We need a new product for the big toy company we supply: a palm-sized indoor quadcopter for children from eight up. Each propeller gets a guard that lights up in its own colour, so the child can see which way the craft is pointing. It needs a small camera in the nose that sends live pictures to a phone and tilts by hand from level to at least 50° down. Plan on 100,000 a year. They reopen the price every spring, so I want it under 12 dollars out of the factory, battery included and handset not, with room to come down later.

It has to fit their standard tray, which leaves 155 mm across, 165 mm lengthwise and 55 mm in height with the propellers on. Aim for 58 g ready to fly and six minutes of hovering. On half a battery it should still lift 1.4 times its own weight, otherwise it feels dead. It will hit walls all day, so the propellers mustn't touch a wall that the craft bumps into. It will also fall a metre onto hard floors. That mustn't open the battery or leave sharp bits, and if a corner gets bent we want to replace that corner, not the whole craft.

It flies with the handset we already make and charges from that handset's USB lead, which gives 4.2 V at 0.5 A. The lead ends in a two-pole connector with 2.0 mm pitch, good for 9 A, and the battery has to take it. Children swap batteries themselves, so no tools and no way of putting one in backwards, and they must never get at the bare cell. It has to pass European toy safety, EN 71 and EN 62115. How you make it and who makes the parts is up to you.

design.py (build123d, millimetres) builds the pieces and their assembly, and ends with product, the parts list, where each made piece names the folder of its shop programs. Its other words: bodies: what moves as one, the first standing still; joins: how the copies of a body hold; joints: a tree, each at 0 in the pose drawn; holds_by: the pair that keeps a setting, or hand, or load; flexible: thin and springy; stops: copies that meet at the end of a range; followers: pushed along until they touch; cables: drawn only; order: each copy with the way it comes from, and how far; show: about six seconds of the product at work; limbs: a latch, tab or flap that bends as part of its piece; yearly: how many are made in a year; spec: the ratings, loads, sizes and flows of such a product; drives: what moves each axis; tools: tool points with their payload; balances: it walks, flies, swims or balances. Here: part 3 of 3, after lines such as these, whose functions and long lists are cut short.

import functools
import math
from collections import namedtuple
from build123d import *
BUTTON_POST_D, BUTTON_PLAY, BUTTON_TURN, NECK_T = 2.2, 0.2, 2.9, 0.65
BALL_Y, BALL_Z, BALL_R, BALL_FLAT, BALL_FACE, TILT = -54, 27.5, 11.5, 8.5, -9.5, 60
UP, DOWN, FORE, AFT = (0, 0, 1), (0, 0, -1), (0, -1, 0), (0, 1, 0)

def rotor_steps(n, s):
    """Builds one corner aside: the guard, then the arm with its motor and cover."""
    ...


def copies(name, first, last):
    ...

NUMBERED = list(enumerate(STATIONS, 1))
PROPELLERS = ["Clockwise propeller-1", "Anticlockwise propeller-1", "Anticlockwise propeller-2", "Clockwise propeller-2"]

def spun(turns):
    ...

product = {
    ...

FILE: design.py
    "order": [
        {"put": ["Lower shell-1"]},
        {"put": ["Video tape-1"], "from": UP, "travel": 35},
        {"put": ["Video board-1"], "from": UP, "travel": 35},
        *(step for n, s in NUMBERED for step in rotor_steps(n, s)),
        {"group": "camera", "steps": [
            {"put": ["Ball front-1"]},
            {"put": ["Lens window-1"], "from": FORE, "travel": 8},
            {"put": ["Camera module-1"], "from": AFT, "travel": 15},
            {"put": ["Camera pad-1"], "from": AFT, "travel": 10},
            {"put": ["Ball rear-1"], "from": AFT, "travel": 15},
            {"put": ["Screw-10"], "from": AFT, "travel": 18},
            {"put": ["Friction ring-1"], "from": [1, 0, 0], "travel": 6},
            {"put": ["Friction ring-2"], "from": [-1, 0, 0], "travel": 6}]},
        {"put": ["@camera"], "path": [[0, -0.1, 30]]},
        # The ribbon goes into the video board's socket now, while that lies open from above.
        {"put": ["Ribbon clamp-1"], "from": UP, "travel": 35},
        # The battery socket's leads are soldered to the board on the bench, and the two go in together.
        {"group": "board", "steps": [
            {"put": ["Flight board-1"]},
            {"put": ["Switch body-1", "Switch stem-1"], "from": UP, "travel": 10},
            {"put": [*copies("Socket", 1, 4), *copies("Motor socket", 1, 4), "Video socket-1"], "from": UP, "travel": 12}]},
        {"put": ["@board", "Battery socket-1"], "from": UP, "travel": 35},
        {"put": copies("Screw", 5, 6), "from": UP, "travel": 20},
        {"put": [*copies("Plug", 1, 4), *copies("Motor plug", 1, 4), "Video plug-1"], "from": UP, "travel": 20},
        {"group": "top", "steps": [
            {"put": ["Upper shell-1"]},
            {"put": ["Barometer pad-1"], "from": DOWN, "travel": 25}]},
        {"put": ["@top"], "from": UP, "travel": 35},
        {"put": copies("Screw", 7, 9), "from": DOWN, "travel": 45},
        {"put": PROPELLERS, "from": UP, "travel": 20},
        {"group": "pack", "steps": [
            {"put": ["Battery case-1"]},
            {"put": ["Cell-1", "Battery plug-1"], "from": UP, "travel": 25},
            {"put": ["Cell pad-1"], "from": UP, "travel": 15},
            {"put": ["Battery lid-1"], "from": UP, "travel": 20}]},
        {"put": ["@pack"], "from": DOWN, "travel": 25},
    ],
    "show": [
        {"move": {"button": BUTTON_TURN}, "seconds": 0.4},
        {"move": {"button": 0}, "light": True, "seconds": 0.3},
        {"move": spun(1), "light": True, "seconds": 1.2},
        {"move": {**spun(6), "camera tilt": TILT}, "light": True, "seconds": 2.2, "steady": True},
        {"move": {**spun(11), "camera tilt": 0}, "light": True, "seconds": 2.2, "steady": True},
    ],
    "spec": {"grams": 58, "volts": 3.7, "watts": 15, "run_hours": 0.1},
}
